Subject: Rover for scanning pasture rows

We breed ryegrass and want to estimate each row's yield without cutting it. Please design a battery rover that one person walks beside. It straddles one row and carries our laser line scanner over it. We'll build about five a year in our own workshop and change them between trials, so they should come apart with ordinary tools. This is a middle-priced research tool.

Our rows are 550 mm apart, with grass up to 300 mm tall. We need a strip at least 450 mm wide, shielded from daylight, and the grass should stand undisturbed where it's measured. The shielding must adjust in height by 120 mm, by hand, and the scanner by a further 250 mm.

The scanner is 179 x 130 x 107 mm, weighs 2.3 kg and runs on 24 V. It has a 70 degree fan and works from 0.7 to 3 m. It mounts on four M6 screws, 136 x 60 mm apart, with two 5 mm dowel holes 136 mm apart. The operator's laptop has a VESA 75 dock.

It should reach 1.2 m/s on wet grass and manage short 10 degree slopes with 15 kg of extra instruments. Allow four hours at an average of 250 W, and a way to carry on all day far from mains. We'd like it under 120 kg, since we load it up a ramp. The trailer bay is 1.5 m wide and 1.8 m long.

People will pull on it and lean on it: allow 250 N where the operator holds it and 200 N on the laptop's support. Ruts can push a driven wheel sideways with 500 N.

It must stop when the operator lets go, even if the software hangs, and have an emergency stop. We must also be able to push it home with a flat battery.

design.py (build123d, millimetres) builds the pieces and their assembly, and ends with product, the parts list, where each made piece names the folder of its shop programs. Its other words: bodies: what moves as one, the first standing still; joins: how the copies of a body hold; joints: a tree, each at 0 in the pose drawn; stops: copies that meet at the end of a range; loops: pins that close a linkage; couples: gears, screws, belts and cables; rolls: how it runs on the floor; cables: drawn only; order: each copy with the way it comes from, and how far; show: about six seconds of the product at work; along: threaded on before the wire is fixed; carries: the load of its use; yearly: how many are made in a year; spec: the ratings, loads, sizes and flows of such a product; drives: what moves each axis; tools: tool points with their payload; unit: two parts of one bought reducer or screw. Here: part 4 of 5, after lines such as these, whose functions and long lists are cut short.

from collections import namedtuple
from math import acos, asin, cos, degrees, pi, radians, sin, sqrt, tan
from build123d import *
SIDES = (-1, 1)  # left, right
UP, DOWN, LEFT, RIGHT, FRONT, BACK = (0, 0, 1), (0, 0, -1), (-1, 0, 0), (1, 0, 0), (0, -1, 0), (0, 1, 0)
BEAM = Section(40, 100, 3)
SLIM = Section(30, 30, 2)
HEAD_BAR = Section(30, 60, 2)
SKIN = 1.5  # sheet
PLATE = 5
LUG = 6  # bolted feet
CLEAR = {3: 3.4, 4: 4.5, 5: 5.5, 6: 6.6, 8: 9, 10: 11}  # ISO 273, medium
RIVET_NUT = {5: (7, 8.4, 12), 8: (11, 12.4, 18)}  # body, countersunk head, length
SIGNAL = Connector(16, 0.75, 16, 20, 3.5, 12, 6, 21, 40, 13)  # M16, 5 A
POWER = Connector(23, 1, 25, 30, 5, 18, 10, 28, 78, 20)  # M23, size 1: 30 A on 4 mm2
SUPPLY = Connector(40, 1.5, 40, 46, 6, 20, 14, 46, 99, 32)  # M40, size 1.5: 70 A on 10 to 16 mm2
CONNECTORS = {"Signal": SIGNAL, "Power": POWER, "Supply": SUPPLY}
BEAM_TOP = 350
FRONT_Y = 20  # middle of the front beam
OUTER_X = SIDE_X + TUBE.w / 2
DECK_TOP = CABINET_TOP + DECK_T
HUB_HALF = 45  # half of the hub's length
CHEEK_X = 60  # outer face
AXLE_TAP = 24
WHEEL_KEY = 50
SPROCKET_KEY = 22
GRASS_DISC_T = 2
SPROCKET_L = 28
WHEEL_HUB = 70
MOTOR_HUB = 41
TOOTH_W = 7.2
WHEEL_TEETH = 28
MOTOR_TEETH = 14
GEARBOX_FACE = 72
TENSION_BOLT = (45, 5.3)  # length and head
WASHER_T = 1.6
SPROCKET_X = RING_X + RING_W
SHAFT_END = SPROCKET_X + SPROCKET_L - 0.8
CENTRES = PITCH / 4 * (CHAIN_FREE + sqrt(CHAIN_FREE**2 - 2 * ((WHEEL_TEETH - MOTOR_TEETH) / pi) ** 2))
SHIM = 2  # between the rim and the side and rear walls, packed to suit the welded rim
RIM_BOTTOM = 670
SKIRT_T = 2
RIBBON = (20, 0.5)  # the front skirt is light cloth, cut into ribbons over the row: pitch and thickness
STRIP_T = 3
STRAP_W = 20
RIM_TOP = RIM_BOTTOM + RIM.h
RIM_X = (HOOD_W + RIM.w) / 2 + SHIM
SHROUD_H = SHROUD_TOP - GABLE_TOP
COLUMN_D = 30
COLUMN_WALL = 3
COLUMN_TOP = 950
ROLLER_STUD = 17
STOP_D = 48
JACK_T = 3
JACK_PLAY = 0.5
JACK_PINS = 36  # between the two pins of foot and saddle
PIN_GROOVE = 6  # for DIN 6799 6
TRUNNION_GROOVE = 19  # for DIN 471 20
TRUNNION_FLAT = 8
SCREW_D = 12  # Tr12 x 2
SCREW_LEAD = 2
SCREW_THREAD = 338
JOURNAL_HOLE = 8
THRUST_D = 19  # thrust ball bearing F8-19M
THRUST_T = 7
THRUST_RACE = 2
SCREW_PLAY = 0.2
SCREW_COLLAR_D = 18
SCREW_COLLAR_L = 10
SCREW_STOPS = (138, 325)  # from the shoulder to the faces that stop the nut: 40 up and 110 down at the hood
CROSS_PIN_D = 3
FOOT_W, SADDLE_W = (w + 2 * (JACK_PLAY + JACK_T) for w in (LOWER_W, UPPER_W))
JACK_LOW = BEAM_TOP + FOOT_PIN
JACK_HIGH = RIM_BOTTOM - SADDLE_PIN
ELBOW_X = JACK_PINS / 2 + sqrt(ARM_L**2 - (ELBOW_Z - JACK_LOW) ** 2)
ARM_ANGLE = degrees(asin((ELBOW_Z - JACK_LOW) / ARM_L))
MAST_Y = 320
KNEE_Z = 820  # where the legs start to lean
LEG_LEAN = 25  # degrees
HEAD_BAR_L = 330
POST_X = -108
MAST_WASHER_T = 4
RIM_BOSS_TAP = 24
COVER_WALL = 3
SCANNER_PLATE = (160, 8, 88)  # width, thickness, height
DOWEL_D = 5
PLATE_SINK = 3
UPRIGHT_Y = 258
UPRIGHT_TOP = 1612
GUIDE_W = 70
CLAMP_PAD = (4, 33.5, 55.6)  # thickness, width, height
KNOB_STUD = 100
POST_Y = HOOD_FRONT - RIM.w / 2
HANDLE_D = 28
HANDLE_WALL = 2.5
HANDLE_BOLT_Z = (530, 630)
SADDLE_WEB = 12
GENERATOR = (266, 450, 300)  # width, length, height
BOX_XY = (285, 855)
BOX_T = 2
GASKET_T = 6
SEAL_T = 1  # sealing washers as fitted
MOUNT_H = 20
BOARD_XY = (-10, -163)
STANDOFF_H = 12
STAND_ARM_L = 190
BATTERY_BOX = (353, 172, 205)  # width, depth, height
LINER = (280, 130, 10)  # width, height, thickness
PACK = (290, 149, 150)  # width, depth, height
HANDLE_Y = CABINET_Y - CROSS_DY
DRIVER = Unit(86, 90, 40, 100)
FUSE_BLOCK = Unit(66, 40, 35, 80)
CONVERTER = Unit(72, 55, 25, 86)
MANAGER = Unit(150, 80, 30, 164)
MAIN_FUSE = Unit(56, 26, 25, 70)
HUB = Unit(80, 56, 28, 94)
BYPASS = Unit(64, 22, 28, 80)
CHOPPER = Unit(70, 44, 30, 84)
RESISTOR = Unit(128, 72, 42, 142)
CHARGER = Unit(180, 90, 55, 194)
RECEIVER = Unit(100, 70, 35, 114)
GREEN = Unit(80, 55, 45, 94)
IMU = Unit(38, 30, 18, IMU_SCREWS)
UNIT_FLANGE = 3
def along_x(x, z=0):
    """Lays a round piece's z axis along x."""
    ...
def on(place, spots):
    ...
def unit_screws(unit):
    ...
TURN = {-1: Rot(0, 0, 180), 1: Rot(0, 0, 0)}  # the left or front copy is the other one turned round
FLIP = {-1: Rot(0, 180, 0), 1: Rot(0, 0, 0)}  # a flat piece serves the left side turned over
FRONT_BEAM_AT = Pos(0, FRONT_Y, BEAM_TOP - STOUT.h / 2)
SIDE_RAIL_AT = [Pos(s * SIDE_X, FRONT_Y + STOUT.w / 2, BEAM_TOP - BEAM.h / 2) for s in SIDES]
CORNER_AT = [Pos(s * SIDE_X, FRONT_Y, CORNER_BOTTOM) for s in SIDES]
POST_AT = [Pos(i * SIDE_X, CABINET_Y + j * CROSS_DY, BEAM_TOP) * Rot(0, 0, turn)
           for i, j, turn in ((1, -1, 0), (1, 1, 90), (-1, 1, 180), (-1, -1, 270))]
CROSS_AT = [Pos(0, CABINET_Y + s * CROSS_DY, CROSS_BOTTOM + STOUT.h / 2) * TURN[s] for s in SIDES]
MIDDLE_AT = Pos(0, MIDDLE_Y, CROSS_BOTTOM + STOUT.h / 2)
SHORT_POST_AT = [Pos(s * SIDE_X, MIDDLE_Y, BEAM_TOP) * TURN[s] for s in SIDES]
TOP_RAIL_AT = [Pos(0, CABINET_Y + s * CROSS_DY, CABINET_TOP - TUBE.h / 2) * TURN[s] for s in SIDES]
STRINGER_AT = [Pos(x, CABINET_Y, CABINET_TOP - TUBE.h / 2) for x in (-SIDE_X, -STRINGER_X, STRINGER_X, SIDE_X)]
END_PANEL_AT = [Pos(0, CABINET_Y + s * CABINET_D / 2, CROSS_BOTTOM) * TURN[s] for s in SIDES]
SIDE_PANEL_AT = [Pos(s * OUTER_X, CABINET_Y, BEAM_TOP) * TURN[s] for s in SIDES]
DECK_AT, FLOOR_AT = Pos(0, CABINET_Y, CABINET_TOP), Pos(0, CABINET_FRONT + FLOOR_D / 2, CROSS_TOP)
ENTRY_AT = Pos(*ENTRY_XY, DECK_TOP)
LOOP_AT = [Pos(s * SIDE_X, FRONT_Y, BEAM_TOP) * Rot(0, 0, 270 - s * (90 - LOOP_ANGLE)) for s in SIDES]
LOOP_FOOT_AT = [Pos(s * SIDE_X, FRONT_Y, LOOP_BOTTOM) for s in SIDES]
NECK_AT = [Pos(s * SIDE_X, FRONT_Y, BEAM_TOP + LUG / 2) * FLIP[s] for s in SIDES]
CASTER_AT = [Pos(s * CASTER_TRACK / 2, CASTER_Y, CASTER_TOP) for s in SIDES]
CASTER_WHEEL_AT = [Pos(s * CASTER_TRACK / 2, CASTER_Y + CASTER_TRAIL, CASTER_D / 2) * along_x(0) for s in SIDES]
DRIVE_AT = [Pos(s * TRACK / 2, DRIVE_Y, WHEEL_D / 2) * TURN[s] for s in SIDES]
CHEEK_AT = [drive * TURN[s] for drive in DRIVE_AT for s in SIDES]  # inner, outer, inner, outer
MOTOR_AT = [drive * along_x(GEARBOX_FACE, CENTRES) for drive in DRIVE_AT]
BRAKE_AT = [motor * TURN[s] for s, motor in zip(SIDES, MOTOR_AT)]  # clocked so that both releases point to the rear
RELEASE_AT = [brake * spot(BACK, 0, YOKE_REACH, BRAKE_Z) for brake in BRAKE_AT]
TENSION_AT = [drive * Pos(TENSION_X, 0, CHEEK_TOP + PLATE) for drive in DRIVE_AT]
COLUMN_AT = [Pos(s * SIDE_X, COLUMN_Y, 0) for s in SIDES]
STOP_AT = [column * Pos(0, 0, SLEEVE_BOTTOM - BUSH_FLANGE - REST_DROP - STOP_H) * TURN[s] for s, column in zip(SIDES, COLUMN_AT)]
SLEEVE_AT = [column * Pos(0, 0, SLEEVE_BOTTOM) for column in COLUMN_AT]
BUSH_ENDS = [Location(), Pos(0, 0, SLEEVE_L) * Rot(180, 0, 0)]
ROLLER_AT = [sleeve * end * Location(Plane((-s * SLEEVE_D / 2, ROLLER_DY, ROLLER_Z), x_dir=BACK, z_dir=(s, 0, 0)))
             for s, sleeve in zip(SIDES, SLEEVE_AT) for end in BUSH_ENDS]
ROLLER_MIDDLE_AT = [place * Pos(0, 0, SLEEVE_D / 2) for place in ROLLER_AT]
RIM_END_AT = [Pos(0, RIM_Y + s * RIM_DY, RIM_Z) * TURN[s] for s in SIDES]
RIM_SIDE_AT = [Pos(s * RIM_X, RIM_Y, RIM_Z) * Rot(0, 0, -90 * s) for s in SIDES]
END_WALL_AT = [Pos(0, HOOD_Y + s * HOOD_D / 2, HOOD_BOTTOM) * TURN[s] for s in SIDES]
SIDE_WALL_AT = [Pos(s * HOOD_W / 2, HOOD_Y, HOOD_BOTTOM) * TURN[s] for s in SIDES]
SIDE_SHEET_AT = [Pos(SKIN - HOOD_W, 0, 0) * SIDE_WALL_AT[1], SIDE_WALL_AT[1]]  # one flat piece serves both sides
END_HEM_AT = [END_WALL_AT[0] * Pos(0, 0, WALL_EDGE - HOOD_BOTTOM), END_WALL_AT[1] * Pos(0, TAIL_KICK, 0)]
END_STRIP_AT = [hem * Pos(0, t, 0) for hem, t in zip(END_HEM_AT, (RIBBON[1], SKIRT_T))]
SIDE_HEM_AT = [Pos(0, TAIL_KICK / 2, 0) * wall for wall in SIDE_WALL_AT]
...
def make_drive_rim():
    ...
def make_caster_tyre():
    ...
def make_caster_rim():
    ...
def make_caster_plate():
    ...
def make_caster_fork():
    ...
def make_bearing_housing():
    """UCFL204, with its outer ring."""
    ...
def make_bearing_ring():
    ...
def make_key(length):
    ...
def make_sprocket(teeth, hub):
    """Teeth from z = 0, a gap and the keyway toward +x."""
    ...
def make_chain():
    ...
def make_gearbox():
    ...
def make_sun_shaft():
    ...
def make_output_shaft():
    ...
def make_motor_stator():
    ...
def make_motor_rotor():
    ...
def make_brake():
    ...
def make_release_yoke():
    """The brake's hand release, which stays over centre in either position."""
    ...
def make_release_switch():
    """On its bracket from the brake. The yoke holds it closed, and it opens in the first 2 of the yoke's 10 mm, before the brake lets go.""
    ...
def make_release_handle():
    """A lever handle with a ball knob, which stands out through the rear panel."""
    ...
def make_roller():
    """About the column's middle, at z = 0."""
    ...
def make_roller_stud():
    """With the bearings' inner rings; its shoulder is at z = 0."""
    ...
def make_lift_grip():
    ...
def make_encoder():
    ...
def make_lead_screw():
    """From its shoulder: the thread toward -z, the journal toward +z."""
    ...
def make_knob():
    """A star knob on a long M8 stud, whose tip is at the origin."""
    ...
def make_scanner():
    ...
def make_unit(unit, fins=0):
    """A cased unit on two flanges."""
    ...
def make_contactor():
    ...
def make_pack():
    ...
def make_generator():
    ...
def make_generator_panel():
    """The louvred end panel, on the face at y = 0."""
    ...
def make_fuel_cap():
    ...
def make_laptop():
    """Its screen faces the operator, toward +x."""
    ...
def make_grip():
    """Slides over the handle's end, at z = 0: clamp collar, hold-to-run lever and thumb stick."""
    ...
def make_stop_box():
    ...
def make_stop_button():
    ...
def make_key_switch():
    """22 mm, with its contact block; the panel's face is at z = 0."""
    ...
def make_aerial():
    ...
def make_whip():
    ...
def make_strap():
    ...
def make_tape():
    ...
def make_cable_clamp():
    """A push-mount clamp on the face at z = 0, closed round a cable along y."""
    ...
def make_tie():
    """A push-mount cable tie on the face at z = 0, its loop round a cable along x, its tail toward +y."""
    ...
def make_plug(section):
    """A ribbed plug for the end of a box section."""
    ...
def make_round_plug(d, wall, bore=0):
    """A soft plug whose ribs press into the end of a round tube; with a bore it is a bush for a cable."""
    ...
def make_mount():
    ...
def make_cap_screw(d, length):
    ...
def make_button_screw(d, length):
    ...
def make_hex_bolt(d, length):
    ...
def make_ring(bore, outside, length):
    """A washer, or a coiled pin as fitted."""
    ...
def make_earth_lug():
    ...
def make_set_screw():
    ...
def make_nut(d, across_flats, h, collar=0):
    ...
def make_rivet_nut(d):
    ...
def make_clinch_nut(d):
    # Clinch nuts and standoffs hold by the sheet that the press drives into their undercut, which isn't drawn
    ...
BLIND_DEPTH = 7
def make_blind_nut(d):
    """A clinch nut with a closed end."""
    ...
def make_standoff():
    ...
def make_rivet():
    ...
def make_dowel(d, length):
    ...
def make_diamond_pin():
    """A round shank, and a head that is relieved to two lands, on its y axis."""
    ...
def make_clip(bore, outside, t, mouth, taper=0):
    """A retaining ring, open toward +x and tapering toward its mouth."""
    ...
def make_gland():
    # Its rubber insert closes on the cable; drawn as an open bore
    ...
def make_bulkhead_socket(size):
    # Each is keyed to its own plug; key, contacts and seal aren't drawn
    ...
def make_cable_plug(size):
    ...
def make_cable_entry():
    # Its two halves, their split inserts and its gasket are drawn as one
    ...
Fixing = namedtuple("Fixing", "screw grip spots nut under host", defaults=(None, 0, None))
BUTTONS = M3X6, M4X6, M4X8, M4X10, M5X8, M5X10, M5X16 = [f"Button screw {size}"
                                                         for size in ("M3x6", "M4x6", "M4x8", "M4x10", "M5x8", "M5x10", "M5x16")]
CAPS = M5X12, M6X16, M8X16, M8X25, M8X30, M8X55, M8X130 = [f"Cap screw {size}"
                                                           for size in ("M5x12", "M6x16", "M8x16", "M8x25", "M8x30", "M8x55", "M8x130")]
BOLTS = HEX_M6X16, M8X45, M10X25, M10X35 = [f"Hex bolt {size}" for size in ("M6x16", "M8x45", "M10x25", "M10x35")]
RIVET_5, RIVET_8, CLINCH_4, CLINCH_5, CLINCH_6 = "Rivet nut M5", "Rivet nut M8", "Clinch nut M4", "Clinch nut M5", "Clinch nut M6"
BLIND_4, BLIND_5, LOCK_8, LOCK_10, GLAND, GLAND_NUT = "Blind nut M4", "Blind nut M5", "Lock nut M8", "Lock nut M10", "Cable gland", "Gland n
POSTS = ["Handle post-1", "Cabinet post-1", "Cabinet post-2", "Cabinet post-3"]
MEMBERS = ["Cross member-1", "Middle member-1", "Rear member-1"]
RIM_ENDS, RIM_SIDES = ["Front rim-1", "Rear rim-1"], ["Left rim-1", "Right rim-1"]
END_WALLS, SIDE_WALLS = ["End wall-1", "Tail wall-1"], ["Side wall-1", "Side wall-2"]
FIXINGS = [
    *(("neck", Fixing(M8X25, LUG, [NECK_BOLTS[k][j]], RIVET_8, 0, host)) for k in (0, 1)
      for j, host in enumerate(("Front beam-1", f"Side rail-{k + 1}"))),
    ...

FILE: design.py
HOOD_FIXINGS = [
    ("jack saddle", Fixing(M5X16, JACK_T, SADDLE_SCREWS, RIVET_5, 0, "Front rim-1")),
    *(("walls", Fixing(M5X16, SKIN + gap, spots, RIVET_5, 0, host))
      for spots, gap, host in zip(END_RIM_SEATS + SIDE_RIM_SEATS, (0, SHIM, SHIM, SHIM), RIM_ENDS + RIM_SIDES)),
    *((f"mast washers {k + 1}", Fixing("Large washer", LUG, spots)) for k, spots in enumerate(MAST_SCREWS)),
    *((f"mast {k + 1}", Fixing(M8X30, LUG + MAST_WASHER_T, spots)) for k, spots in enumerate(MAST_SCREWS)),
    ("rollers", Fixing("Roller stud", 0, ROLLER_AT, LOCK_8, PLATE)),
    *(("roof", Fixing(M5X8, SKIN, on(wall, spots), CLINCH_5, SKIN, host))
      for walls, spots, hosts in ((END_WALL_AT, END_ROOF_SCREWS, END_WALLS), (SIDE_WALL_AT, SIDE_ROOF_SCREWS, SIDE_WALLS))
      for wall, host in zip(walls, hosts)),
    *(("skirt", Fixing(M5X10, t + STRIP_T, on(hem, END_SKIRT_SCREWS), CLINCH_5, SKIN, host))
      for hem, t, host in zip(END_HEM_AT, (RIBBON[1], SKIRT_T), END_WALLS)),
    *(("skirt", Fixing(M5X10, SKIRT_T + STRIP_T, on(hem, SIDE_SKIRT_SCREWS), CLINCH_5, SKIN, host)) for hem, host in zip(SIDE_HEM_AT, SIDE_WALLS)),
    ("wall rivets", Fixing("Rivet", 0, WALL_RIVETS)),
    ("bushes", Fixing(M4X6, 0, [s for sleeve in SLEEVE_AT for s in on(sleeve, SLEEVE_SCREWS)])),
    ("greenness", Fixing(M4X8, UNIT_FLANGE, on(GREEN_AT, unit_screws(GREEN)), CLINCH_4, SKIN, "Roof-1")),
    ("guide", Fixing(M5X16, PLATE, on(GUIDE_AT, GUIDE_SCREWS[UP]))),
    ("guide", Fixing(M5X10, SKIN, on(GUIDE_AT, GUIDE_SCREWS[DOWN]))),
    ("gib", Fixing(M5X16, PLATE, on(GUIDE_AT, GIB_SCREWS))),
    ("receiver", Fixing(M4X8, UNIT_FLANGE, on(COVER_AT, unit_screws(RECEIVER)))),
    ("cover", Fixing(M4X10, PLATE, on(COVER_AT, COVER_SCREWS))),
    ("cover glands", Fixing(GLAND, COVER_WALL, on(COVER_AT, COVER_GLANDS), GLAND_NUT)),
    ("cap gland", Fixing(GLAND, SKIN, [CAP_GLAND_SPOT], GLAND_NUT)),
    ("aerial", Fixing("Aerial", COVER_WALL, [COVER_AT * AERIAL_SPOT], "Aerial nut")),
    ("whip", Fixing("Whip", 0, [WHIP_SPOT], RIVET_8, 0, "Head bar-1")),
]
CARRIAGE_FIXINGS = [
    *((job, Fixing(M5X12, 0, [s], RIVET_5, 0, "Upright-1")) for job, s in zip(("high stop", "low stop"), UPRIGHT_STOPS)),
    ("lift grips", Fixing("Lift grip", 0, LIFT_GRIPS, RIVET_5, 0, "Upright-1")),
    ("scanner plate", Fixing(M5X16, SCANNER_PLATE[1] - PLATE_SINK, on(SCANNER_PLATE_AT, PLATE_SCREWS))),
    ("scanner", Fixing(M6X16, SCANNER_PLATE[1], on(SCANNER_PLATE_AT, SCANNER_SCREWS))),
    ("inertial", Fixing(M4X10, UNIT_FLANGE, on(IMU_AT, unit_screws(IMU)))),
]

Fastener = namedtuple("Fastener", "job role piece copy place way host")


def list_fasteners():
    """Every screw and nut, numbered in the order of the tables; way is the side that it comes from."""
    listed = []
    for job, f in FIXINGS + HOOD_FIXINGS + CARRIAGE_FIXINGS:
        for s in f.spots:
            seat = s if f.nut in (RIVET_5, RIVET_8) else s * Pos(0, 0, -f.under) * Rot(180, 0, 0)
            for role, piece, place in (("screw", f.screw, s * Pos(0, 0, f.grip)), ("nut", f.nut, seat)):
                if piece:
                    number = 1 + sum(other.piece == piece for other in listed)
                    way = tuple(round(v, 6) + 0 for v in Plane(place).z_dir)
                    listed.append(Fastener(job, role, piece, f"{piece}-{number}", place, way, f.host if role == "nut" else None))
    return listed


FASTENERS = list_fasteners()


def fitted(piece, shape):
    return [f.place * shape for f in FASTENERS if f.piece == piece]


if __name__ == "__main__":
    cheek, key_long, key_short = make_fork_cheek(), make_key(WHEEL_KEY), make_key(SPROCKET_KEY)
    lower_arm, upper_arm = make_lower_arm(), make_upper_arm()

    def each(places, shape):
        return [place * shape for place in places]

    def in_drives(*places):
        return [drive * place for drive in DRIVE_AT for place in places]

    assembly = Compound(children=[
        FRONT_BEAM_AT * make_front_beam(),  # Front beam-1
        *each(CORNER_AT, make_corner_socket()),  # Corner socket
        *each(SIDE_RAIL_AT, make_side_rail()),  # Side rail
        *each([rail * Pos(0, SIDE_RAIL_L, 0) * Rot(-90, 0, 0) for rail in SIDE_RAIL_AT], make_plug(BEAM)),  # Rail plug
        POST_AT[0] * make_handle_post(),  # Handle post-1
        *each(HANDLE_BOLTS, make_post_sleeve()),  # Post sleeve
        *each(POST_AT[1:], make_cabinet_post()),  # Cabinet post
        CROSS_AT[0] * make_cross_member(),  # Cross member-1
        MIDDLE_AT * make_middle_member(),  # Middle member-1
        CROSS_AT[1] * make_rear_member(),  # Rear member-1
        *each(SHORT_POST_AT, make_short_post()),  # Short post
        *each(TOP_RAIL_AT, make_top_rail()),  # Top rail
        *each(STRINGER_AT[:3], make_stringer()),  # Stringer
        STRINGER_AT[3] * make_stand_stringer(),  # Stand stringer-1
        END_PANEL_AT[0] * make_front_panel(),  # Front panel-1
        END_PANEL_AT[1] * make_rear_panel(),  # Rear panel-1
        SIDE_PANEL_AT[0] * make_left_panel(),  # Left panel-1
        SIDE_PANEL_AT[1] * make_right_panel(),  # Right panel-1
        DECK_AT * make_deck(),  # Deck-1
        ENTRY_AT * make_cable_entry(),  # Cable entry-1
        FLOOR_AT * make_cabinet_floor(),  # Cabinet floor-1
        *each(LOOP_AT, make_loop()),  # Loop
        *each(LOOP_AT, make_brace_loop()),  # Brace loop
        *each(LOOP_FOOT_AT, make_loop_foot()),  # Loop foot
        *each(NECK_AT, make_neck_plate()),  # Neck plate
        *each(CASTER_AT, make_caster_seat()),  # Caster seat
        *each(CASTER_AT, make_caster_plate()),  # Caster plate
        *each(CASTER_AT, make_caster_fork()),  # Caster fork
        *each(CASTER_WHEEL_AT, make_caster_rim()),  # Caster rim
        *each(CASTER_WHEEL_AT, make_caster_tyre()),  # Caster tyre
        *each(CHEEK_AT, cheek),  # Fork cheek
        *each(CHEEK_AT, make_bearing_plate()),  # Bearing plate
        *each([place * along_x(CHEEK_X) for place in CHEEK_AT], make_bearing_housing()),  # Bearing housing
        *each([place * along_x(CHEEK_X) for place in CHEEK_AT], make_bearing_ring()),  # Bearing ring
        *each([place * along_x(HUB_HALF + GRASS_DISC_T) for place in CHEEK_AT], make_axle_spacer()),  # Axle spacer
        *each([place * along_x(HUB_HALF) for place in CHEEK_AT], make_grass_disc()),  # Grass disc
        *each(in_drives(along_x(-SPROCKET_X)), make_axle()),  # Axle
        *each(in_drives(along_x(KEY_SEATS[0][0] - SPROCKET_X)), key_long),  # Wheel key
        *each(in_drives(along_x(KEY_SEATS[1][0] - SPROCKET_X)), key_short),  # Sprocket key
        *each(in_drives(along_x(0)), make_drive_rim()),  # Drive rim
        *each(in_drives(along_x(0)), make_drive_tyre()),  # Drive tyre
        *each(in_drives(along_x(SPROCKET_X)), make_sprocket(WHEEL_TEETH, WHEEL_HUB)),  # Wheel sprocket
        *each(in_drives(along_x(SPROCKET_X, CENTRES)), make_sprocket(MOTOR_TEETH, MOTOR_HUB)),  # Motor sprocket
        *each(in_drives(*(along_x(SPROCKET_X + SPROCKET_L, z) for z in (0, CENTRES))), make_end_washer()),  # End washer
        *each(in_drives(along_x(SPROCKET_X + TOOTH_W / 2)), make_chain()),  # Chain
        *each(DRIVE_AT, make_motor_bracket()),  # Motor bracket
        *each(TENSION_AT, make_tension_post()),  # Tension post
        *each(DRIVE_AT, make_lower_guard()),  # Lower guard
        *each(DRIVE_AT, make_upper_guard()),  # Upper guard
        *each(MOTOR_AT, make_gearbox()),  # Gearbox
        *each(MOTOR_AT, make_output_shaft()),  # Output shaft
        *each(MOTOR_AT, make_sun_shaft()),  # Sun shaft
        *each(MOTOR_AT, make_motor_stator()),  # Motor stator
        *each(MOTOR_AT, make_motor_rotor()),  # Motor rotor
        *each(BRAKE_AT, make_brake()),  # Brake
        *each(BRAKE_AT, make_release_yoke()),  # Release yoke
        *each(BRAKE_AT, make_release_switch()),  # Release switch
        *each(RELEASE_AT, make_release_handle()),  # Release handle
        *each(MOTOR_AT, make_encoder()),  # Encoder
        *each([column * Pos(0, 0, z) for z in (BEAM_TOP, BEAM_TOP - BEAM.h - LUG) for column in COLUMN_AT], make_column_foot()),  # Column foot
        *each([column * Pos(0, 0, BEAM_TOP + LUG) for column in COLUMN_AT], make_column()),  # Column
        *each([column * Pos(0, 0, COLUMN_TOP) for column in COLUMN_AT], make_round_plug(COLUMN_D, COLUMN_WALL)),  # Column plug
        *each(STOP_AT, make_stop_collar()),  # Stop collar
        *each([stop * STOP_SCREW * Pos(0, 0, (COLUMN_D - STOP_D) / 2 + 8) for stop in STOP_AT], make_set_screw()),  # Set screw
        FOOT_AT * make_jack_foot(),  # Jack foot-1
        SADDLE_AT * make_jack_saddle(),  # Jack saddle-1
        *each([Pos(s * JACK_PINS / 2, FRONT_Y, JACK_LOW) * TURN[s] * Rot(0, -ARM_ANGLE, 0) for s in SIDES], lower_arm),  # Lower arm
        *each([Pos(s * JACK_PINS / 2, FRONT_Y, JACK_HIGH) * TURN[s] * Rot(0, ARM_ANGLE, 0) * Rot(180, 0, 0) for s in SIDES], upper_arm),  # Upper arm
        *each(PIN_AT[:2], make_foot_pin()),  # Foot pin
        *each(PIN_AT[2:], make_saddle_pin()),  # Saddle pin
        *each([pin * Pos(0, 0, w + JACK_PLAY) * Rot(0, 0, turn) for pin, w, turn in zip(PIN_AT, (FOOT_W, FOOT_W, SADDLE_W, SADDLE_W), (0, 180, 0, 180))], make_clip(PIN_GROOVE, 12, 0.7, 5)),  # Pin clip
        ELBOW_AT[0] * Rot(-90, 0, 0) * Pos(0, 0, -TRUNNION_HALF) * make_jack_nut(),  # Jack nut-1
        ELBOW_AT[1] * Rot(-90, 0, 0) * Pos(0, 0, -TRUNNION_HALF) * make_trunnion(),  # Trunnion-1
        *each([elbow * Rot(-90, 0, 0) * Pos(0, 0, TRUNNION_HALF) for elbow in ELBOW_AT], make_clip(TRUNNION_GROOVE, 23, 1.2, 2, taper=0.6)),  # Trunnion clip
        LEAD_SCREW_AT * make_lead_screw(),  # Lead screw-1
        *each(SCREW_COLLAR_AT, make_screw_collar()),  # Screw collar
        ELBOW_AT[1] * along_x(TRUNNION_FLAT) * make_ring(JOURNAL_HOLE + 0.2, THRUST_D, THRUST_RACE),  # Thrust race-1
        ELBOW_AT[1] * along_x(TRUNNION_FLAT + THRUST_RACE) * make_ring(JOURNAL_HOLE, THRUST_D, THRUST_T - THRUST_RACE),  # Thrust ring-1
        BOSS_AT * make_drive_boss(),  # Drive boss-1
        *each([pin * Pos(0, 0, -SCREW_COLLAR_D / 2) for pin in CROSS_PINS], make_ring(1.5, CROSS_PIN_D, SCREW_COLLAR_D)),  # Spring pin
        RIM_END_AT[0] * make_front_rim(),  # Front rim-1
        RIM_END_AT[1] * make_rear_rim(),  # Rear rim-1
        RIM_SIDE_AT[0] * make_left_rim(),  # Left rim-1
        RIM_SIDE_AT[1] * make_right_rim(),  # Right rim-1
        *each([screw for foot in MAST_SCREWS for screw in foot], make_rim_boss()),  # Rim boss
        *each([column * Pos(0, 0, z) * FLIP[s] for s, column in zip(SIDES, COLUMN_AT) for z in (RIM_BOTTOM - PLATE / 2, RIM_TOP + PLATE / 2)], make_gusset()),  # Gusset
        *each(SLEEVE_AT, make_sleeve()),  # Sleeve
        *each([sleeve * end for sleeve in SLEEVE_AT for end in BUSH_ENDS], make_bush()),  # Bush
        *each(ROLLER_AT, make_roller_lug()),  # Roller lug
        *each(ROLLER_MIDDLE_AT, make_roller()),  # Roller
        *each(SHIM_AT, make_clip(CLEAR[5], 20, SHIM, 5.2)),  # Shim
        END_WALL_AT[0] * make_end_wall(),  # End wall-1
        END_WALL_AT[1] * make_tail_wall(),  # Tail wall-1
        *each(SIDE_SHEET_AT, make_side_wall()),  # Side wall
        END_HEM_AT[0] * make_end_skirt(),  # End skirt-1
        END_HEM_AT[1] * make_tail_skirt(),  # Tail skirt-1
        *each(SIDE_HEM_AT, make_side_skirt()),  # Side skirt
        *each(END_STRIP_AT, make_end_strip()),  # End strip
        *each(SIDE_HEM_AT, make_side_strip()),  # Side strip
        ROOF_AT * make_roof(),  # Roof-1
        *each([GABLE_AT * TURN[-s] for s in SIDES], make_gable_half()),  # Gable half
        *each([GABLE_AT * Pos(tie.position) * Rot(90, 0, 0) for tie in TIES], make_tie()),  # Cable tie
        *each(CLAMP_AT, make_cable_clamp()),  # Cable clamp
        GABLE_CAP_AT * make_gable_cap(),  # Gable cap-1
        COLLAR_AT * make_shroud_collar(),  # Shroud collar-1
        CAP_AT * make_shroud_cap(),  # Shroud cap-1
        COLLAR_AT * make_shroud_front(),  # Shroud front-1
        COLLAR_AT * make_shroud_back(),  # Shroud back-1
        *each([COLLAR_AT * TURN[s] for s in SIDES], make_tape()),  # Tape
        *each([COLLAR_AT * Pos(0, 0, z) for z in (4, SHROUD_H - STRAP_W - 4)], make_strap()),  # Strap
        GREEN_AT * make_unit(GREEN),  # Greenness sensor-1
        *each([*MAST_FOOT_AT, STAND_AT], make_foot_plate()),  # Foot plate
        *each([foot * Pos(0, 0, LUG) * TURN[s] for s, foot in zip(SIDES, MAST_FOOT_AT)], make_mast_stub()),  # Mast stub
        *each([Pos(s * RIM_X, MAST_Y, KNEE_Z) * TURN[s] * Rot(0, -LEG_LEAN, 0) for s in SIDES], make_mast_leg()),  # Mast leg
        Pos(POST_X, POST_Y, RIM_TOP + LUG) * make_mast_post(),  # Mast post-1
        HEAD_AT * make_head_plate(),  # Head plate-1
        HEAD_BAR_AT * make_head_bar(),  # Head bar-1
        *each([HEAD_BAR_AT * TURN[s] * along_x(HEAD_BAR_L / 2) * Rot(0, 0, 90) for s in SIDES], make_plug(HEAD_BAR)),  # Bar plug
        COVER_AT * make_head_cover(),  # Head cover-1
        COVER_AT * make_unit(RECEIVER),  # Receiver-1
        GUIDE_AT * make_guide_block(),  # Guide block-1
        GUIDE_AT * make_gib(),  # Gib-1
        GUIDE_AT * make_gib_felt(),  # Gib felt-1
        GUIDE_AT * make_clamp_pad(),  # Clamp pad-1
        GUIDE_AT * along_x(SLIM.w / 2 + CLAMP_PAD[0]) * make_knob(),  # Clamp knob-1
        UPRIGHT_AT * make_upright(),  # Upright-1
        Pos(0, UPRIGHT_Y, UPRIGHT_TOP) * make_plug(SLIM),  # Upright plug-1
        WEDGE_AT * make_scanner_wedge(),  # Scanner wedge-1
        SCANNER_PLATE_AT * make_scanner_plate(),  # Scanner plate-1
        DOWEL_AT[0] * make_dowel(DOWEL_D, 14),  # Dowel-1
        DOWEL_AT[1] * make_diamond_pin(),  # Diamond pin-1
        SCANNER_AT * make_scanner(),  # Line scanner-1
        IMU_AT * make_unit(IMU),  # Inertial sensor-1
        HANDLE_AT * make_handle(),  # Handle-1
        *each([Pos(OUTER_X, HANDLE_Y, z) for z in HANDLE_BOLT_Z], make_handle_saddle()),  # Handle saddle
        HANDLE_AT * Rot(180, 0, 0) * make_round_plug(HANDLE_D, HANDLE_WALL, 6),  # Cable bush-1
        GRIP_AT * make_grip(),  # Control grip-1
        STOP_BUTTON_AT * make_stop_box(),  # Stop box-1
        STOP_BUTTON_AT * make_stop_button(),  # Stop button-1
        GENERATOR_AT * make_generator(),  # Generator-1
        *each([GENERATOR_AT * TURN[-s] * Pos(0, 6 - GENERATOR[1] / 2, 0) for s in SIDES], make_generator_panel()),  # Generator panel
        GENERATOR_AT * Pos(-10, -165, GENERATOR[2]) * make_fuel_cap(),  # Fuel cap-1
        *each(on(Pos(*BOX_XY, DECK_TOP), MOUNTS), make_mount()),  # Rubber mount
        BOX_AT * make_control_box(),  # Control box-1
        BOX_AT * make_box_front(),  # Box front-1
        BOX_AT * make_box_back(),  # Box back-1
        LID_AT * make_control_lid(),  # Control lid-1
        LID_AT * Pos(0, 0, -BOX_T - GASKET_T) * make_lid_gasket(),  # Lid gasket-1
        *each(on(BOX_AT * Pos(*BOARD_XY, 0), BOARD_SCREWS), make_standoff()),  # Standoff
        BOARD_AT * make_controller_board(),  # Controller board-1
        DRIVER_AT * make_unit(DRIVER, fins=9),  # Motor driver-1
        CONTACTOR_AT * make_contactor(),  # Contactor-1
        SENSE_FUSE_AT * make_unit(MAIN_FUSE),  # Precharge fuse-1
        CHOPPER_AT * make_unit(CHOPPER, fins=7),  # Brake chopper-1
        FUSE_BLOCK_AT * make_unit(FUSE_BLOCK),  # Fuse block-1
        HUB_AT * make_unit(HUB),  # Data hub-1
        BYPASS_AT * make_unit(BYPASS),  # Bypass diode-1
        CONVERTER_AT[0] * make_unit(CONVERTER, fins=7),  # Scanner converter-1
        CONVERTER_AT[1] * make_unit(CONVERTER, fins=7),  # Laptop converter-1
        KEY_SWITCH_AT * Pos(0, 0, SEAL_T) * make_key_switch(),  # Key switch-1
        KEY_SWITCH_AT * make_ring(22, 28, 1.25 * SEAL_T),  # Key switch seal-1
        KEY_SWITCH_AT * Pos(0, 0, -BOX_T) * Rot(180, 0, 0) * make_nut(22, 27, 6),  # Key switch nut-1
        STAND_AT * Pos(0, 0, LUG) * make_stand_post(),  # Stand post-1
        STAND_ARM_AT * make_stand_arm(),  # Stand arm-1
        *each([STAND_ARM_AT * TURN[s] * along_x(STAND_ARM_L / 2) for s in SIDES], make_plug(SLIM)),  # Arm plug
        TRAY_AT * make_laptop_tray(),  # Laptop tray-1
        TRAY_AT * make_laptop(),  # Laptop-1
        BATTERY_AT * make_battery_box(),  # Battery box-1
        BATTERY_AT * make_battery_cover(),  # Battery cover-1

        *each([BATTERY_AT * Pos(0, y, PACK[2] / 2) * Rot(-90, 0, 0) for y in (SKIN - BATTERY_BOX[1] / 2, BATTERY_BOX[1] / 2 - LINER[2])], make_liner()),  # Liner
        BATTERY_AT * make_pack(),  # Battery pack-1
        MANAGER_AT * make_unit(MANAGER, fins=15),  # Battery manager-1
        MAIN_FUSE_AT * make_unit(MAIN_FUSE),  # Main fuse-1
        CHARGE_FUSE_AT * make_unit(MAIN_FUSE),  # Charge fuse-1
        CHARGER_AT * make_unit(CHARGER, fins=15),  # Charger-1
        RESISTOR_AT * make_unit(RESISTOR, fins=11),  # Braking resistor-1
        *each(EARTH_AT, make_earth_lug()),  # Earth lug
        *fitted(M3X6, make_button_screw(3, 6)),  # Button screw M3x6
        *fitted(M4X6, make_button_screw(4, 6)),  # Button screw M4x6
        *fitted(M4X8, make_button_screw(4, 8)),  # Button screw M4x8
        *fitted(M4X10, make_button_screw(4, 10)),  # Button screw M4x10
        *fitted(M5X8, make_button_screw(5, 8)),  # Button screw M5x8
        *fitted(M5X10, make_button_screw(5, 10)),  # Button screw M5x10
        *fitted(M5X16, make_button_screw(5, 16)),  # Button screw M5x16
        *fitted(M5X12, make_cap_screw(5, 12)),  # Cap screw M5x12
        *fitted(M6X16, make_cap_screw(6, 16)),  # Cap screw M6x16
        *fitted(M8X16, make_cap_screw(8, 16)),  # Cap screw M8x16
        *fitted(M8X25, make_cap_screw(8, 25)),  # Cap screw M8x25
        *fitted(M8X30, make_cap_screw(8, 30)),  # Cap screw M8x30
        *fitted(M8X55, make_cap_screw(8, 55)),  # Cap screw M8x55
        *fitted(M8X130, make_cap_screw(8, 130)),  # Cap screw M8x130
        *fitted(HEX_M6X16, make_hex_bolt(6, 16)),  # Hex bolt M6x16
        *fitted(M8X45, make_hex_bolt(8, TENSION_BOLT[0])),  # Hex bolt M8x45
        *fitted(M10X25, make_hex_bolt(10, 25)),  # Hex bolt M10x25
        *fitted(M10X35, make_hex_bolt(10, 35)),  # Hex bolt M10x35
        *fitted("Washer", make_ring(6.4, 12, WASHER_T)),  # Washer
        *fitted("Large washer", make_ring(8.4, 23, MAST_WASHER_T)),  # Large washer
        *fitted("Sealing washer", make_ring(5, 10, SEAL_T)),  # Sealing washer
        *fitted("Thin nut M8", make_nut(8, 13, 4)),  # Thin nut M8
        *fitted(LOCK_8, make_nut(8, 13, 6.8, 2.4)),  # Lock nut M8
        *fitted(LOCK_10, make_nut(10, 16, 8.4, 3)),  # Lock nut M10
        *fitted(RIVET_5, make_rivet_nut(5)),  # Rivet nut M5
        *fitted(RIVET_8, make_rivet_nut(8)),  # Rivet nut M8
        *fitted(CLINCH_4, make_clinch_nut(4)),  # Clinch nut M4
        *fitted(CLINCH_5, make_clinch_nut(5)),  # Clinch nut M5
        *fitted(CLINCH_6, make_clinch_nut(6)),  # Clinch nut M6
        *fitted(BLIND_4, make_blind_nut(4)),  # Blind nut M4
        *fitted(BLIND_5, make_blind_nut(5)),  # Blind nut M5
        *fitted("Rivet", make_rivet()),  # Rivet
        *fitted(GLAND, make_gland()),  # Cable gland
        *fitted(GLAND_NUT, make_nut(16, 22, 5)),  # Gland nut
        *fitted("Socket nut M25", make_nut(POWER.mount, POWER.hexagon, 4)),  # Socket nut M25
        *fitted("Socket nut M40", make_nut(SUPPLY.mount, SUPPLY.hexagon, 5)),  # Socket nut M40
        *fitted("Supply socket", make_bulkhead_socket(SUPPLY)),  # Supply socket
        *fitted("Power socket", make_bulkhead_socket(POWER)),  # Power socket
        *fitted("Signal socket", make_bulkhead_socket(SIGNAL)),  # Signal socket
        *fitted("Supply plug", make_cable_plug(SUPPLY)),  # Supply plug
        *fitted("Power plug", make_cable_plug(POWER)),  # Power plug
        *fitted("Signal plug", make_cable_plug(SIGNAL)),  # Signal plug
        *fitted("Roller stud", make_roller_stud()),  # Roller stud
        *fitted("Lift grip", make_lift_grip()),  # Lift grip
        *fitted("Aerial", make_aerial()),  # Aerial
        *fitted("Aerial nut", make_nut(12, 17, 4)),  # Aerial nut
        *fitted("Whip", make_whip()),  # Whip
    ])


# ================================================================ the product
ALU_TUBE, ALU_SHEET, ALU_BAR, STEEL, STAINLESS = "aluminium 6063-T6", "aluminium 5052-H32", "aluminium 6061-T6", "mild steel S235", "stainless steel 304"
WHITE, GREY, BLACK = "#e4e7ea paint", "#c3ced2 paint", "black paint"


def made(material, finish, *names, **more):
    return {name: {"folder": name.lower().replace(" ", "_"), "material": material, "finish": finish, **more} for name in names}


def bought(what, material, finish, grams, **more):
    return {"bought": what, "material": material, "finish": finish, "grams": grams, **more}


def thread(d, pitch, start, end, male=False):
    return {"male": male, "d": d, "pitch": pitch, "from": [0, 0, start], "to": [0, 0, end]}


def tapped(spots, d, pitch, depth, at=Location()):
    return [{"male": False, "d": d, "pitch": pitch, "from": list(s.position), "to": list((s * Pos(0, 0, -depth)).position)}
            for s in on(at.inverse(), spots)]


def copies(name, *numbers):
    return [f"{name}-{n}" for n in numbers or (1,)]


def both(*names):
    return [f"{name}-{n}" for name in names for n in (1, 2)]


def one(*names, number=1):
    return [f"{name}-{number}" for name in names]


def fasteners_of(*jobs):
    return [f.copy for f in FASTENERS if f.job in jobs]


def put(names, way, travel):
    return {"put": [names] if isinstance(names, str) else list(names), "from": list(way), "travel": travel}


def group(name, steps):
    return {"group": name, "steps": steps}


def carry(names, *moves):
    """A step whose way in turns corners; the moves lead from the place outward."""
    return {"put": [names] if isinstance(names, str) else list(names), "path": [list(move) for move in moves]}


def fit(wanted, travel, aside=None):
    """One step for each side that the wanted fasteners come from."""
    chosen = [f for f in FASTENERS if wanted(f)]
    sides = {way: [f.copy for f in chosen if f.way == way] for way in dict.fromkeys(f.way for f in chosen)}
    return [carry(names, Vector(way) * travel, aside) if aside else put(names, way, travel) for way, names in sides.items()]


def set_nuts(*hosts):
    return fit(lambda f: f.host in hosts, 20)


def fasten(*jobs, travel=28, aside=None):
    """The screws of these jobs, then their loose nuts."""
    return fit(lambda f: f.job in jobs and f.role == "screw", travel, aside) + fit(lambda f: f.job in jobs and f.role == "nut" and not f.host, 18,
        aside)


MOTOR = "DC motor 24 V 270 W 3000 rpm, IP54, with spring brake 1 Nm, latching hand release with its switch 24 V 3 A, and encoder 100 ppr"
GEARBOX = "planetary gearbox 20:1, size 80, 40 Nm, with lip seal"
THRUST_BEARING, TRACK_ROLLER = "thrust ball bearing F8-19M, stainless", "U-groove track roller 28 x 18 on sealed ball bearings, with stud M8"
CASTER, DRIVE_WHEEL = "swivel plate caster, sealed ball race, pneumatic wheel 260 x 85, 135 kg", "pneumatic wheel 350 x 85 with keyed hub, bore 20"
FLANGE_BEARING, GENERATOR_SET = "sealed flange bearing UCFL204", "inverter generator 230 V 1 kW with bonded neutral, breaker and 30 mA RCD"
STOP_SWITCH = "emergency stop switch 24 V 6 A, latching mushroom, in its IP65 box"
MOTOR_PARTS = ("Motor stator", "Motor rotor", "Brake", "Release yoke", "Release switch", "Encoder")
GEARBOX_PARTS = ("Gearbox", "Output shaft", "Sun shaft")
CASTER_PARTS = ("Caster plate", "Caster fork", "Caster rim", "Caster tyre")

PIECES = {
    **made(ALU_TUBE, WHITE, "Front beam", "Corner socket", "Side rail", "Handle post", "Cabinet post", "Cross member", "Top rail", "Stringer",
           "Stand stringer", "Stand post", "Stand arm", "Middle member", "Rear member", "Short post"),
    **made(ALU_BAR, WHITE, "Post sleeve"),
    **made(ALU_TUBE, GREY, "Front rim", "Rear rim", "Left rim", "Right rim", "Sleeve", "Mast stub", "Mast leg", "Mast post", "Head bar"),
    **made(ALU_SHEET, WHITE, "Front panel", "Rear panel", "Left panel", "Right panel", "Deck", "Control box", "Box front", "Box back", "Control lid",
           "Laptop tray", "Shroud cap"),
    **made(ALU_SHEET, GREY, "End wall", "Side wall", "Roof", "Gable half", "Shroud collar", "Gusset", "Foot plate", "Head plate", "Roller lug",
           "Tail wall", "Gable cap"),
    **made(ALU_BAR, GREY, "Rim boss"),
    **made(ALU_SHEET, "black anodised aluminium", "Fork cheek"),
    **made(ALU_SHEET, BLACK, "Lower guard", "Upper guard", "End strip", "Side strip"),
    **made(ALU_SHEET, "aluminium", "Cabinet floor", "Battery box", "Battery cover", "Gib"),
    **made(ALU_BAR, "aluminium", "Stop collar", "Guide block", "Axle spacer"),
    **made(ALU_BAR, "black anodised aluminium", "Scanner plate"),
    **made(ALU_TUBE, "aluminium", "Upright", "Scanner wedge"),
    **made(STEEL, GREY, "Handle", "Handle saddle"),
    **made(STEEL, "white paint", "Loop", "Loop foot", "Brace loop", "Neck plate", "Caster seat"),
    **made(STEEL, BLACK, "Lower arm", "Upper arm", "Jack foot", "Jack saddle"),
    **made(STEEL, "zinc steel", "Motor bracket", "Tension post", "Bearing plate"),
    **made("steel C45", "blackened steel", "Foot pin", "Saddle pin", "Trunnion", "Drive boss", "Screw collar"),
    **made("stainless steel 303", "stainless steel", "Axle"),
    **made(STAINLESS, "stainless steel", "Column", "Column foot", "End washer", "Grass disc", "Clamp pad"),
    **made("phosphor bronze", "bronze", "Jack nut"),
    **made("acetal (POM)", "white plastic", "Bush"),
    **made("PA12", "#d3d9e2 paint", "Head cover"),
    **made("rubber EPDM", "black rubber", "Tail skirt", "Side skirt"),
    **made("fabric", "black fabric", "Shroud front", "Shroud back", "End skirt"),
    **made("foam", "dark grey foam", "Liner", "Lid gasket"),
    **made("felt", "dark grey felt", "Gib felt"),
    **made("FR4", "green", "Controller board"),
    "Caster plate": bought(CASTER, STEEL, "zinc steel", 750),
    "Caster fork": bought(CASTER, STEEL, "dark grey paint", 1150),
    "Caster rim": bought(CASTER, STEEL, "grey paint", 600),
    "Caster tyre": bought(CASTER, "rubber", "black rubber", 850),
    "Drive rim": bought(DRIVE_WHEEL, STEEL, "grey paint", 1300),
    "Drive tyre": bought(DRIVE_WHEEL, "rubber", "black rubber", 1600),
    "Bearing housing": bought(FLANGE_BEARING, "cast iron", "dark grey paint", 380),
    "Bearing ring": bought(FLANGE_BEARING, "bearing steel 100Cr6", "steel", 80),
    "Wheel key": bought("parallel key DIN 6885 A 6 x 6 x 50", "steel C45", "steel", 14),
    "Sprocket key": bought("parallel key DIN 6885 A 6 x 6 x 22", "steel C45", "steel", 6),
    "Wheel sprocket": bought("sprocket 08B-1, 28 teeth, hardened, bore 20 with keyway", "steel C45", "zinc steel", 1100),
    "Motor sprocket": bought("sprocket 08B-1, 14 teeth, hardened, bore 20 with keyway", "steel C45", "zinc steel", 290),
    "Chain": bought("roller chain 08B-1, 70 links with connecting link", "alloy steel 42CrMo4", "blackened steel", 610),
    "Gearbox": bought(GEARBOX, "aluminium A380", "aluminium", 1300, threads=tapped(GEARBOX_SCREWS, 6, 1, 13) + tapped(MOTOR_SCREWS, 5, 0.8, 13)),
    "Sun shaft": bought(GEARBOX, "alloy steel 42CrMo4", "steel", 60),
    "Output shaft": bought(GEARBOX, "alloy steel 42CrMo4", "steel", 600,
                           threads=[thread(8, 1.25, SHAFT_END - GEARBOX_FACE, SHAFT_END - GEARBOX_FACE - AXLE_TAP)]),
    "Motor stator": bought(MOTOR, STEEL, BLACK, 1600),
    "Motor rotor": bought(MOTOR, "electrical steel M400-50A", "copper", 950),
    "Brake": bought(MOTOR, STEEL, "zinc steel", 650),
    "Release yoke": bought(MOTOR, STEEL, "zinc steel", 75, threads=tapped(RELEASE_AT[1:], 6, 1, 12, BRAKE_AT[1])),
    "Release switch": bought(MOTOR, "PA6-GF30", "black plastic", 25),
    "Release handle": bought("lever handle 8 x 100 with ball knob, stud M6", STAINLESS, "red plastic", 50, threads=[thread(6, 1, 0, -9, True)]),
    "Encoder": bought(MOTOR, "PC", "black plastic", 60),
    "Lead screw": bought("trapezoidal lead screw Tr12 x 2, 380 long, with a journal", "steel C45", "blackened steel", 250,
                         threads=[thread(SCREW_D, SCREW_LEAD, 0, -SCREW_THREAD, True)]),
    "Thrust race": bought(THRUST_BEARING, "stainless steel 420", "stainless steel", 3),
    "Thrust ring": bought(THRUST_BEARING, "stainless steel 420", "stainless steel", 6),
    "Roller": bought(TRACK_ROLLER, "acetal (POM)", "black plastic", 20),
    "Roller stud": bought(TRACK_ROLLER, STAINLESS, "stainless steel", 35, threads=[thread(8, 1.25, 0, -ROLLER_STUD, True)]),
    "Shim": bought("slotted shim M5, 20 x 2", ALU_SHEET, "aluminium", 1),
    "Lift grip": bought("cylindrical handle 18 x 45, stud M5", "PA6", "light grey plastic", 15, threads=[thread(5, 0.8, 0, -10, True)]),
    "Trunnion clip": bought("circlip DIN 471 20", "spring steel", "blackened steel", 1, flexible=True),
    "Pin clip": {"bought": "DIN6799 6"},
    "Spring pin": bought("heavy-duty coiled spring pin ISO 8748 3 x 18", "stainless spring steel 301", "stainless steel", 0.7),
    "Dowel": {"bought": "ISO2338 5x14"},
    "Diamond pin": bought("diamond locating pin, ground, shank 3 m6 x 8, head 4.95 x 6.5", "stainless steel 420", "stainless steel", 1),
    "Set screw": {"bought": "ISO4026 M6x8"},
    "Clamp knob": bought("star knob with stainless stud M8 x 100", "PA6", "black plastic", 55, threads=[thread(8, 1.25, 0, KNOB_STUD, True)]),
    "Line scanner": bought("laser line scanner 24 V 25 W, 70 degree fan, 0.7 to 3 m, 500 scans a second, IP65", "aluminium A380", "light blue paint",
                           2300,
                           threads=tapped(on(SCANNER_PLATE_AT, SCANNER_SCREWS), 6, 1, 11, SCANNER_AT)),
    "Inertial sensor": bought("inertial sensor 24 V 0.5 W, IP67", ALU_BAR, "orange paint", 50),
    "Greenness sensor": bought("active NDVI sensor 24 V 3 W, RS-232, IP67", "PC", "grey plastic", 280),
    "Receiver": bought("RTK satellite receiver with radio and network switch, 24 V 5 W, IP67", ALU_BAR, BLACK, 260),
    "Aerial": bought("helical GNSS aerial, M12 bulkhead mount", "PC", "black plastic", 40, threads=[thread(12, 1, 0, -10, True)]),
    "Aerial nut": bought("bulkhead nut M12 x 1", "brass C360", "nickel", 4, threads=[thread(12, 1, 0, 4)]),
    "Whip": bought("UHF whip aerial, M8 stud mount", STAINLESS, "black plastic", 45, threads=[thread(8, 1.25, 0, -14, True)]),
    "Control grip": bought("clamp-on control grip for 28 mm tube, with hold-to-run switch 24 V 5 A and two-axis thumb stick for speed and steering",
                           "PA6", "light grey plastic", 190),
    "Stop box": bought(STOP_SWITCH, "PC", "yellow plastic", 120, threads=tapped(STOP_BUTTON_SCREWS, 4, 0.7, 12)),
    "Stop button": bought(STOP_SWITCH, "PC", "red plastic", 30),
    "Key switch seal": bought("panel seal for a 22 mm switch", "rubber NBR", "black rubber", 0.4),
    "Key switch": bought("two-pole key switch 22 mm, 24 V 10 A, IP65", "PA6", "black plastic", 60, threads=[thread(22, 1, 0, -14, True)]),
    "Key switch nut": bought("ring nut M22 x 1", "PA6", "black plastic", 3, threads=[thread(22, 1, 0, 6)]),
    "Generator": bought(GENERATOR_SET, "PP", "#f2b21e plastic", 12600, threads=tapped(GENERATOR_SCREWS, 6, 1, 18)),
    "Generator panel": bought(GENERATOR_SET, "PP", "black plastic", 180),
    "Fuel cap": bought(GENERATOR_SET, "PA6", "black plastic", 40),
    "Laptop": bought("rugged laptop 10 inch, 19 V 45 W, on its VESA 75 dock", "PC-ABS", "dark grey plastic", 1600,
                     threads=tapped(LAPTOP_SCREWS, 4, 0.7, 10)),
    # A pack builder makes it to order, with threaded inserts in base and lid.
    "Battery pack": bought("sealed LiFePO4 battery 24 V 50 Ah, 8 cells, with protection and thermistor", "ABS V0", "dark blue plastic", 9800,
                           threads=tapped(PACK_UNIT_SCREWS, 4, 0.7, 10, BATTERY_AT) + tapped(PACK_SCREWS, 6, 1, 15)),
    "Battery manager": bought("potted battery management module 24 V 60 A with current sensor and CAN", ALU_BAR, "dark grey paint", 350),
    "Main fuse": bought("MIDI fuse 60 A in its sealed holder", "PA6 V0", "red plastic", 50),
    "Charge fuse": bought("blade fuse 15 A in its sealed holder", "PA6 V0", "red plastic", 30),
    "Precharge fuse": bought("blade fuse 2 A in a holder with M5 studs", "PA6 V0", "red plastic", 30),
    "Brake chopper": bought("brake chopper 24 V 30 A, set to 28.4 V, with its fuse", ALU_BAR, BLACK, 110),
    "Braking resistor": bought("aluminium-housed braking resistor 1.2 ohm 300 W, IP65, with thermal switch", ALU_TUBE, "aluminium", 550),
    "Cable entry": bought("split cable entry frame with ten grommets and gasket, IP65", "PA6-GF30", "light grey plastic", 150),
    "Charger": bought("sealed battery charger, 230 V to 27.2 V 10 A, with input and output fuses", ALU_BAR, BLACK, 1100),
    "Earth lug": bought("tinned serrated ring terminal M5", "copper", "tin", 1),
    "Motor driver": bought("two-channel regenerative motor driver 24 V, 2 x 25 A, 50 A peak, with enable input", ALU_BAR, BLACK, 250),
    "Contactor": bought("sealed contactor 24 V coil, 100 A", "PA6 V0", "black plastic", 200),
    "Bypass diode": bought("diode module 60 A 100 V on an insulated base", "PA6 V0", "black plastic", 80),
    "Data hub": bought("serial device server 24 V 3 W, two RS-232 ports and a two-port Ethernet switch", ALU_BAR, "dark grey paint", 150),
    "Fuse block": bought("blade fuse block 24 V, one way of 10 A and a second bus with three of 5 A, with return bar", "PA6 V0", "red plastic", 90),
    "Scanner converter": bought("isolated DC converter 24 V to 24 V 50 W", ALU_BAR, "aluminium", 160),
    "Laptop converter": bought("isolated DC converter 24 V to 19 V 60 W", ALU_BAR, "aluminium", 160),
    "Rubber mount": bought("rubber mount 22 x 20, M5 female at both ends", "rubber NR", "black rubber", 16,
                           threads=[thread(5, 0.8, 0, 9), thread(5, 0.8, MOUNT_H, MOUNT_H - 9)]),
    "Strap": bought("webbing strap 20 mm with cam buckle", "fabric", "black fabric", 30),
    "Tape": bought("hook-and-loop tape 25 mm, both halves", "fabric", "black fabric", 6),
    "Cable tie": bought("push-mount cable tie", "PA6", "dark grey plastic", 1),
    "Cable clamp": bought("push-mount stand-off cable clamp, 8 mm", "PA6", "black plastic", 4),
    "Rail plug": bought("ribbed tube plug 100 x 40", "LDPE", "black plastic", 20),
    "Bar plug": bought("ribbed tube plug 60 x 30", "LDPE", "light grey plastic", 8),
    **{name: bought("ribbed tube plug 30 x 30", "LDPE", "light grey plastic", 4) for name in ("Upright plug", "Arm plug")},
    "Cable bush": bought("cable grommet plug for 28 mm tube", "TPE", "black plastic", 2),
    "Column plug": bought("ribbed tube plug, round 30", "TPE", "light grey plastic", 4),
    **{name: {"bought": "ISO7380 " + name.split()[-1], "finish": "zinc steel"} for name in BUTTONS},
    **{name: {"bought": "ISO4762 " + name.split()[-1], "finish": "zinc steel"} for name in CAPS},
    **{name: {"bought": "ISO7040 " + name.split()[-1]} for name in (LOCK_8, LOCK_10)},
    "Thin nut M8": {"bought": "ISO4035 M8"},
    "Washer": {"bought": "ISO7089 M6"},
    "Large washer": bought("hardened washer DIN 6340 M8", "steel C45", "zinc steel", 11),
    "Sealing washer": bought("bonded sealing washer M5, steel ring with NBR lip", STEEL, "zinc steel", 0.4),
    BLIND_4: bought("closed-end sealing clinch nut M4", STEEL, "zinc steel", 1.5, threads=[thread(4, 0.7, -0.9, BLIND_DEPTH)]),
    BLIND_5: bought("closed-end sealing clinch nut M5", STEEL, "zinc steel", 2, threads=[thread(5, 0.8, -0.9, BLIND_DEPTH)]),
    **{name: {"bought": "CLINCH " + name.split()[-1]} for name in (CLINCH_4, CLINCH_5, CLINCH_6)},
    **{name: {"bought": "ISO4017 " + name.split()[-1]} for name in BOLTS},
    RIVET_5: bought("countersunk blind rivet nut M5", STAINLESS, "stainless steel", 2, threads=[thread(5, 0.8, 0, -RIVET_NUT[5][2])]),
    RIVET_8: bought("countersunk blind rivet nut M8", STAINLESS, "stainless steel", 6, threads=[thread(8, 1.25, 0, -RIVET_NUT[8][2])]),
    "Standoff": bought("closed-end clinch standoff M3 x 12", STEEL, "zinc steel", 1, threads=[thread(3, 0.5, STANDOFF_H, STANDOFF_H - BLIND_DEPTH)]),
    "Rivet": {"bought": "RIVET 4x3"},
    GLAND: {"bought": "GLAND M16", "finish": "black plastic"},
    GLAND_NUT: bought("gland lock nut M16 x 1.5", "PA6", "black plastic", 2, threads=[thread(16, 1.5, 0, 5)]),
    "Socket nut M25": bought("lock nut M25 x 1.5", "brass C360", "nickel", 9, threads=[thread(POWER.mount, 1.5, 0, 4)]),
    "Socket nut M40": bought("lock nut M40 x 1.5", "brass C360", "nickel", 24, threads=[thread(SUPPLY.mount, 1.5, 0, 5)]),
}
for kind, rating, body, finish, socket_grams, plug_grams in (
        ("Signal", "up to 12 poles, 24 V 5 A", "PA6", "black plastic", 14, 18),
        ("Power", "size 1, four poles 30 A for 4 mm2 and four signal poles", "zinc", "nickel", 55, 110),
        ("Supply", "size 1.5, 70 A poles for 10 to 16 mm2", "zinc", "nickel", 170, 330)):
    size = CONNECTORS[kind]
    PIECES[f"{kind} socket"] = bought(f"keyed bulkhead socket M{size.thread}, {rating}, IP67", "brass C360", "nickel", socket_grams,
                                      threads=[thread(size.mount, 1.5, 0, -size.back, True),
                                               thread(size.thread, size.pitch, size.flange, size.flange + size.nose, True)])
    PIECES[f"{kind} plug"] = bought(f"keyed field-wireable plug M{size.thread}, {rating}, IP67", body, finish, plug_grams,
                                    threads=[thread(size.thread, size.pitch, 0, size.nose + 1)])
PIECES["Rim boss"]["threads"] = tapped([Location()], 8, 1.25, RIM_BOSS_TAP)
PIECES["Jack nut"]["threads"] = tapped([TRUNNION_CROSS * Pos(0, 0, TRUNNION_FLAT)], SCREW_D, SCREW_LEAD, 2 * TRUNNION_FLAT)
PIECES["Screw collar"]["threads"] = [thread(SCREW_D, SCREW_LEAD, 0, SCREW_COLLAR_L)]
PIECES["Handle saddle"]["threads"] = tapped([SADDLE_BOLT], 8, 1.25, SADDLE_WEB)

SIDE_NAMES, LOOPS, SHIMS = {1: "left", 2: "right"}, both("Loop"), copies("Shim", *range(1, len(SHIM_AT) + 1))
RIM_BOSSES = copies("Rim boss", *range(1, 2 * len(MAST_FOOT_AT) + 1))
ROLLER_NAMES = [f"{side} {end} roller" for side in SIDE_NAMES.values() for end in ("lower", "upper")]
BODIES = {
    "chassis": ["Front beam-1"],
    "hood": [*one("Front rim", "Rear rim", "Left rim", "Right rim", "Roof", "Shroud collar", "Shroud cap", "Shroud front", "Shroud back",
                  "End wall", "Tail wall", "End skirt", "Tail skirt", "Gable cap", "Greenness sensor", "Mast post",
                  "Head plate", "Head bar", "Head cover", "Receiver", "Guide block", "Gib", "Gib felt", "Clamp pad", "Jack saddle"),
             *both("Sleeve", "Side wall", "Side skirt", "End strip", "Side strip", "Gable half", "Cable tie", "Cable clamp", "Strap",
                   "Mast stub", "Mast leg", "Bar plug", "Saddle pin", "Tape"),
             *copies("Roller lug", 1, 2, 3, 4), *SHIMS, *RIM_BOSSES,
             *copies("Gusset", 1, 2, 3, 4), *copies("Bush", 1, 2, 3, 4), *copies("Foot plate", 1, 2, 3), *copies("Pin clip", 3, 4),
             *fasteners_of(*dict(HOOD_FIXINGS))],
    "scanner": [*one("Upright", "Upright plug", "Scanner wedge", "Scanner plate", "Line scanner", "Inertial sensor", "Dowel", "Diamond pin"),
                *fasteners_of(*dict(CARRIAGE_FIXINGS))],
    "clamp knob": ["Clamp knob-1"],
    "trunnion": ["Trunnion-1", "Trunnion clip-2", "Thrust race-1"],
    "jack nut": ["Jack nut-1", "Trunnion clip-1"],
    "jack screw": [*one("Lead screw", "Thrust ring", "Drive boss"), *both("Screw collar"), *copies("Spring pin", 1, 2, 3)],
    **{name: [f"Roller-{n}"] for n, name in enumerate(ROLLER_NAMES, 1)},
}
for n, side in SIDE_NAMES.items():
    BODIES |= {
        f"{side} wheel": [*one("Axle", "Wheel key", "Sprocket key", "Drive rim", "Drive tyre", "Wheel sprocket", number=n),
                          *copies("Bearing ring", 2 * n - 1, 2 * n),
                          *copies("Axle spacer", 2 * n - 1, 2 * n), *copies("Grass disc", 2 * n - 1, 2 * n), f"End washer-{2 * n - 1}",
                          *fasteners_of(f"axle {n}")],
        f"{side} output": [*one("Output shaft", "Motor sprocket", number=n), f"End washer-{2 * n}", *fasteners_of(f"output {n}")],
        f"{side} rotor": one("Motor rotor", "Sun shaft", number=n),
        f"{side} release": one("Release yoke", "Release handle", number=n),
        f"{side} caster": [f"Caster fork-{n}"],
        f"{side} caster wheel": one("Caster rim", "Caster tyre", number=n),
        f"{side} lower arm": [f"Lower arm-{n}"],
        f"{side} upper arm": [f"Upper arm-{n}"],
    }

# Frames are MIG welded in a jig, the gable is TIG stitched, and the control box is TIG welded tight.
WELDS = [
    *((f"Corner socket-{n}", other) for n in (1, 2) for other in ("Front beam-1", f"Side rail-{n}")),
    *((post, other) for post, rail, end in zip(POSTS, (2, 2, 1, 1), (1, 2, 2, 1))
      for other in (f"Side rail-{rail}", MEMBERS[2 * end - 2], f"Top rail-{end}", "Stringer-1" if rail == 1 else "Stand stringer-1")),
    *((f"Short post-{n}", other) for n in (1, 2) for other in (f"Side rail-{n}", "Middle member-1")),
    *((boss, [*RIM_SIDES, "Front rim-1"][k // 2]) for k, boss in enumerate(RIM_BOSSES)),
    *((f"Roller lug-{n}", f"Sleeve-{(n + 1) // 2}") for n in (1, 2, 3, 4)), ("Scanner wedge-1", "Upright-1"),
    *((stringer, rail) for stringer in copies("Stringer", 2, 3) for rail in both("Top rail")),
    *((loop, f"{plate}-{n}") for n, main in enumerate(LOOPS, 1) for loop in (main, f"Brace loop-{n}") for plate in ("Neck plate", "Caster seat")),
    *((f"Column-{n}", f"Column foot-{n}") for n in (1, 2)),
    *((end, side) for end in RIM_ENDS for side in RIM_SIDES),
    *((f"Gusset-{2 * n - k}", other) for n in (1, 2) for k in (0, 1) for other in (RIM_SIDES[n - 1], "Rear rim-1", f"Sleeve-{n}")),
    *((half, other) for half in both("Gable half") for other in ("Roof-1", "Shroud collar-1")), ("Gable half-1", "Gable half-2"),
    ("Gable cap-1", "Gable half-2"), ("Gable cap-1", "Shroud collar-1"),
    *(pair for n in (1, 2) for pair in ((f"Foot plate-{n}", f"Mast stub-{n}"), (f"Mast stub-{n}", f"Mast leg-{n}"),
                                        (f"Mast leg-{n}", "Head plate-1"))),
    *(("Mast post-1", other) for other in ("Foot plate-3", "Head plate-1", "Shroud cap-1")), ("Head bar-1", "Head plate-1"),
    ("Stand post-1", "Foot plate-4"), ("Stand post-1", "Stand arm-1"), ("Stand arm-1", "Laptop tray-1"), ("Box front-1", "Control box-1"),
    ("Box back-1", "Control box-1"),
    *((f"{name}-{n}", host) for n in (1, 2)
      for name, host in (("Loop foot", f"Loop-{n}"), ("Post sleeve", "Handle post-1"), ("Handle saddle", "Handle-1"),
                         ("Tension post", f"Motor bracket-{n}"))),
]
JOINS = [
    *([*pair, "weld"] for pair in WELDS),
    *([f.copy, f.host, "crimp" if f.piece in (RIVET_5, RIVET_8) else "press"] for f in FASTENERS if f.host),
    *([f"{plug}-{n}", host, "press"] for n in (1, 2)
      for plug, host in (("Rail plug", f"Side rail-{n}"), ("Bar plug", "Head bar-1"), ("Column plug", f"Column-{n}"),
                         ("Arm plug", "Stand arm-1"))),
    *([pin, "Scanner plate-1", "press"] for pin in one("Dowel", "Diamond pin")),
    ["Cable bush-1", "Handle-1", "press"], ["Upright plug-1", "Upright-1", "press"],
    *([tie, "Gable half-1", "snap"] for tie in both("Cable tie")), *([clamp, "Roof-1", "snap"] for clamp in both("Cable clamp")),
    *([f"Bush-{n}", f"Sleeve-{(n + 1) // 2}", "press"] for n in (1, 2, 3, 4)),
    *([standoff, "Control box-1", "press"] for standoff in copies("Standoff", 1, 2, 3, 4)),
    *([f"Spring pin-{n}", other, "press"] for n, hub in enumerate(["Drive boss-1", *both("Screw collar")], 1) for other in (hub, "Lead screw-1")),
    # thread locker on the screws that turn with their shafts
    *([fasteners_of(f"{job} {n}")[0], f"{shaft}-{n}", "glue"] for n in (1, 2) for job, shaft in (("axle", "Axle"), ("output", "Output shaft"))),
    ["Gib felt-1", "Gib-1", "glue"],
    ["Liner-1", "Battery box-1", "glue"], ["Liner-2", "Battery cover-1", "glue"], ["Lid gasket-1", "Control lid-1", "glue"],
    ["Control grip-1", "Handle-1", "clamp"],
    # each tape's hooks are sewn to one panel and its loops to the other; they part to reach the scanner
    *([tape, half, "sew"] for tape in both("Tape") for half in ("Shroud front-1", "Shroud back-1")),
    *([strap, half, "tie"] for strap in both("Strap") for half in ("Shroud front-1", "Shroud back-1")),
]


def hinge(name, on_body, moves, at, axis, **more):
    return {"name": name, "type": "hinge", "on": on_body, "moves": moves, "at": list(at.position), "axis": list(axis), **more}


ELBOW_SPANS = (SCREW_STOPS[0] + SCREW_PLAY + 2 * TRUNNION_FLAT, SCREW_STOPS[1] + SCREW_PLAY)  # with the nut at each collar
JACK_TURNS = [int((span - 2 * ELBOW_X) / SCREW_LEAD * 360) for span in ELBOW_SPANS]  # degrees of the screw
KNOB_TURNS = 360 * round((GUIDE_W / 2 - SLIM.w / 2 - CLAMP_PAD[0]) / 1.25)  # until it is out
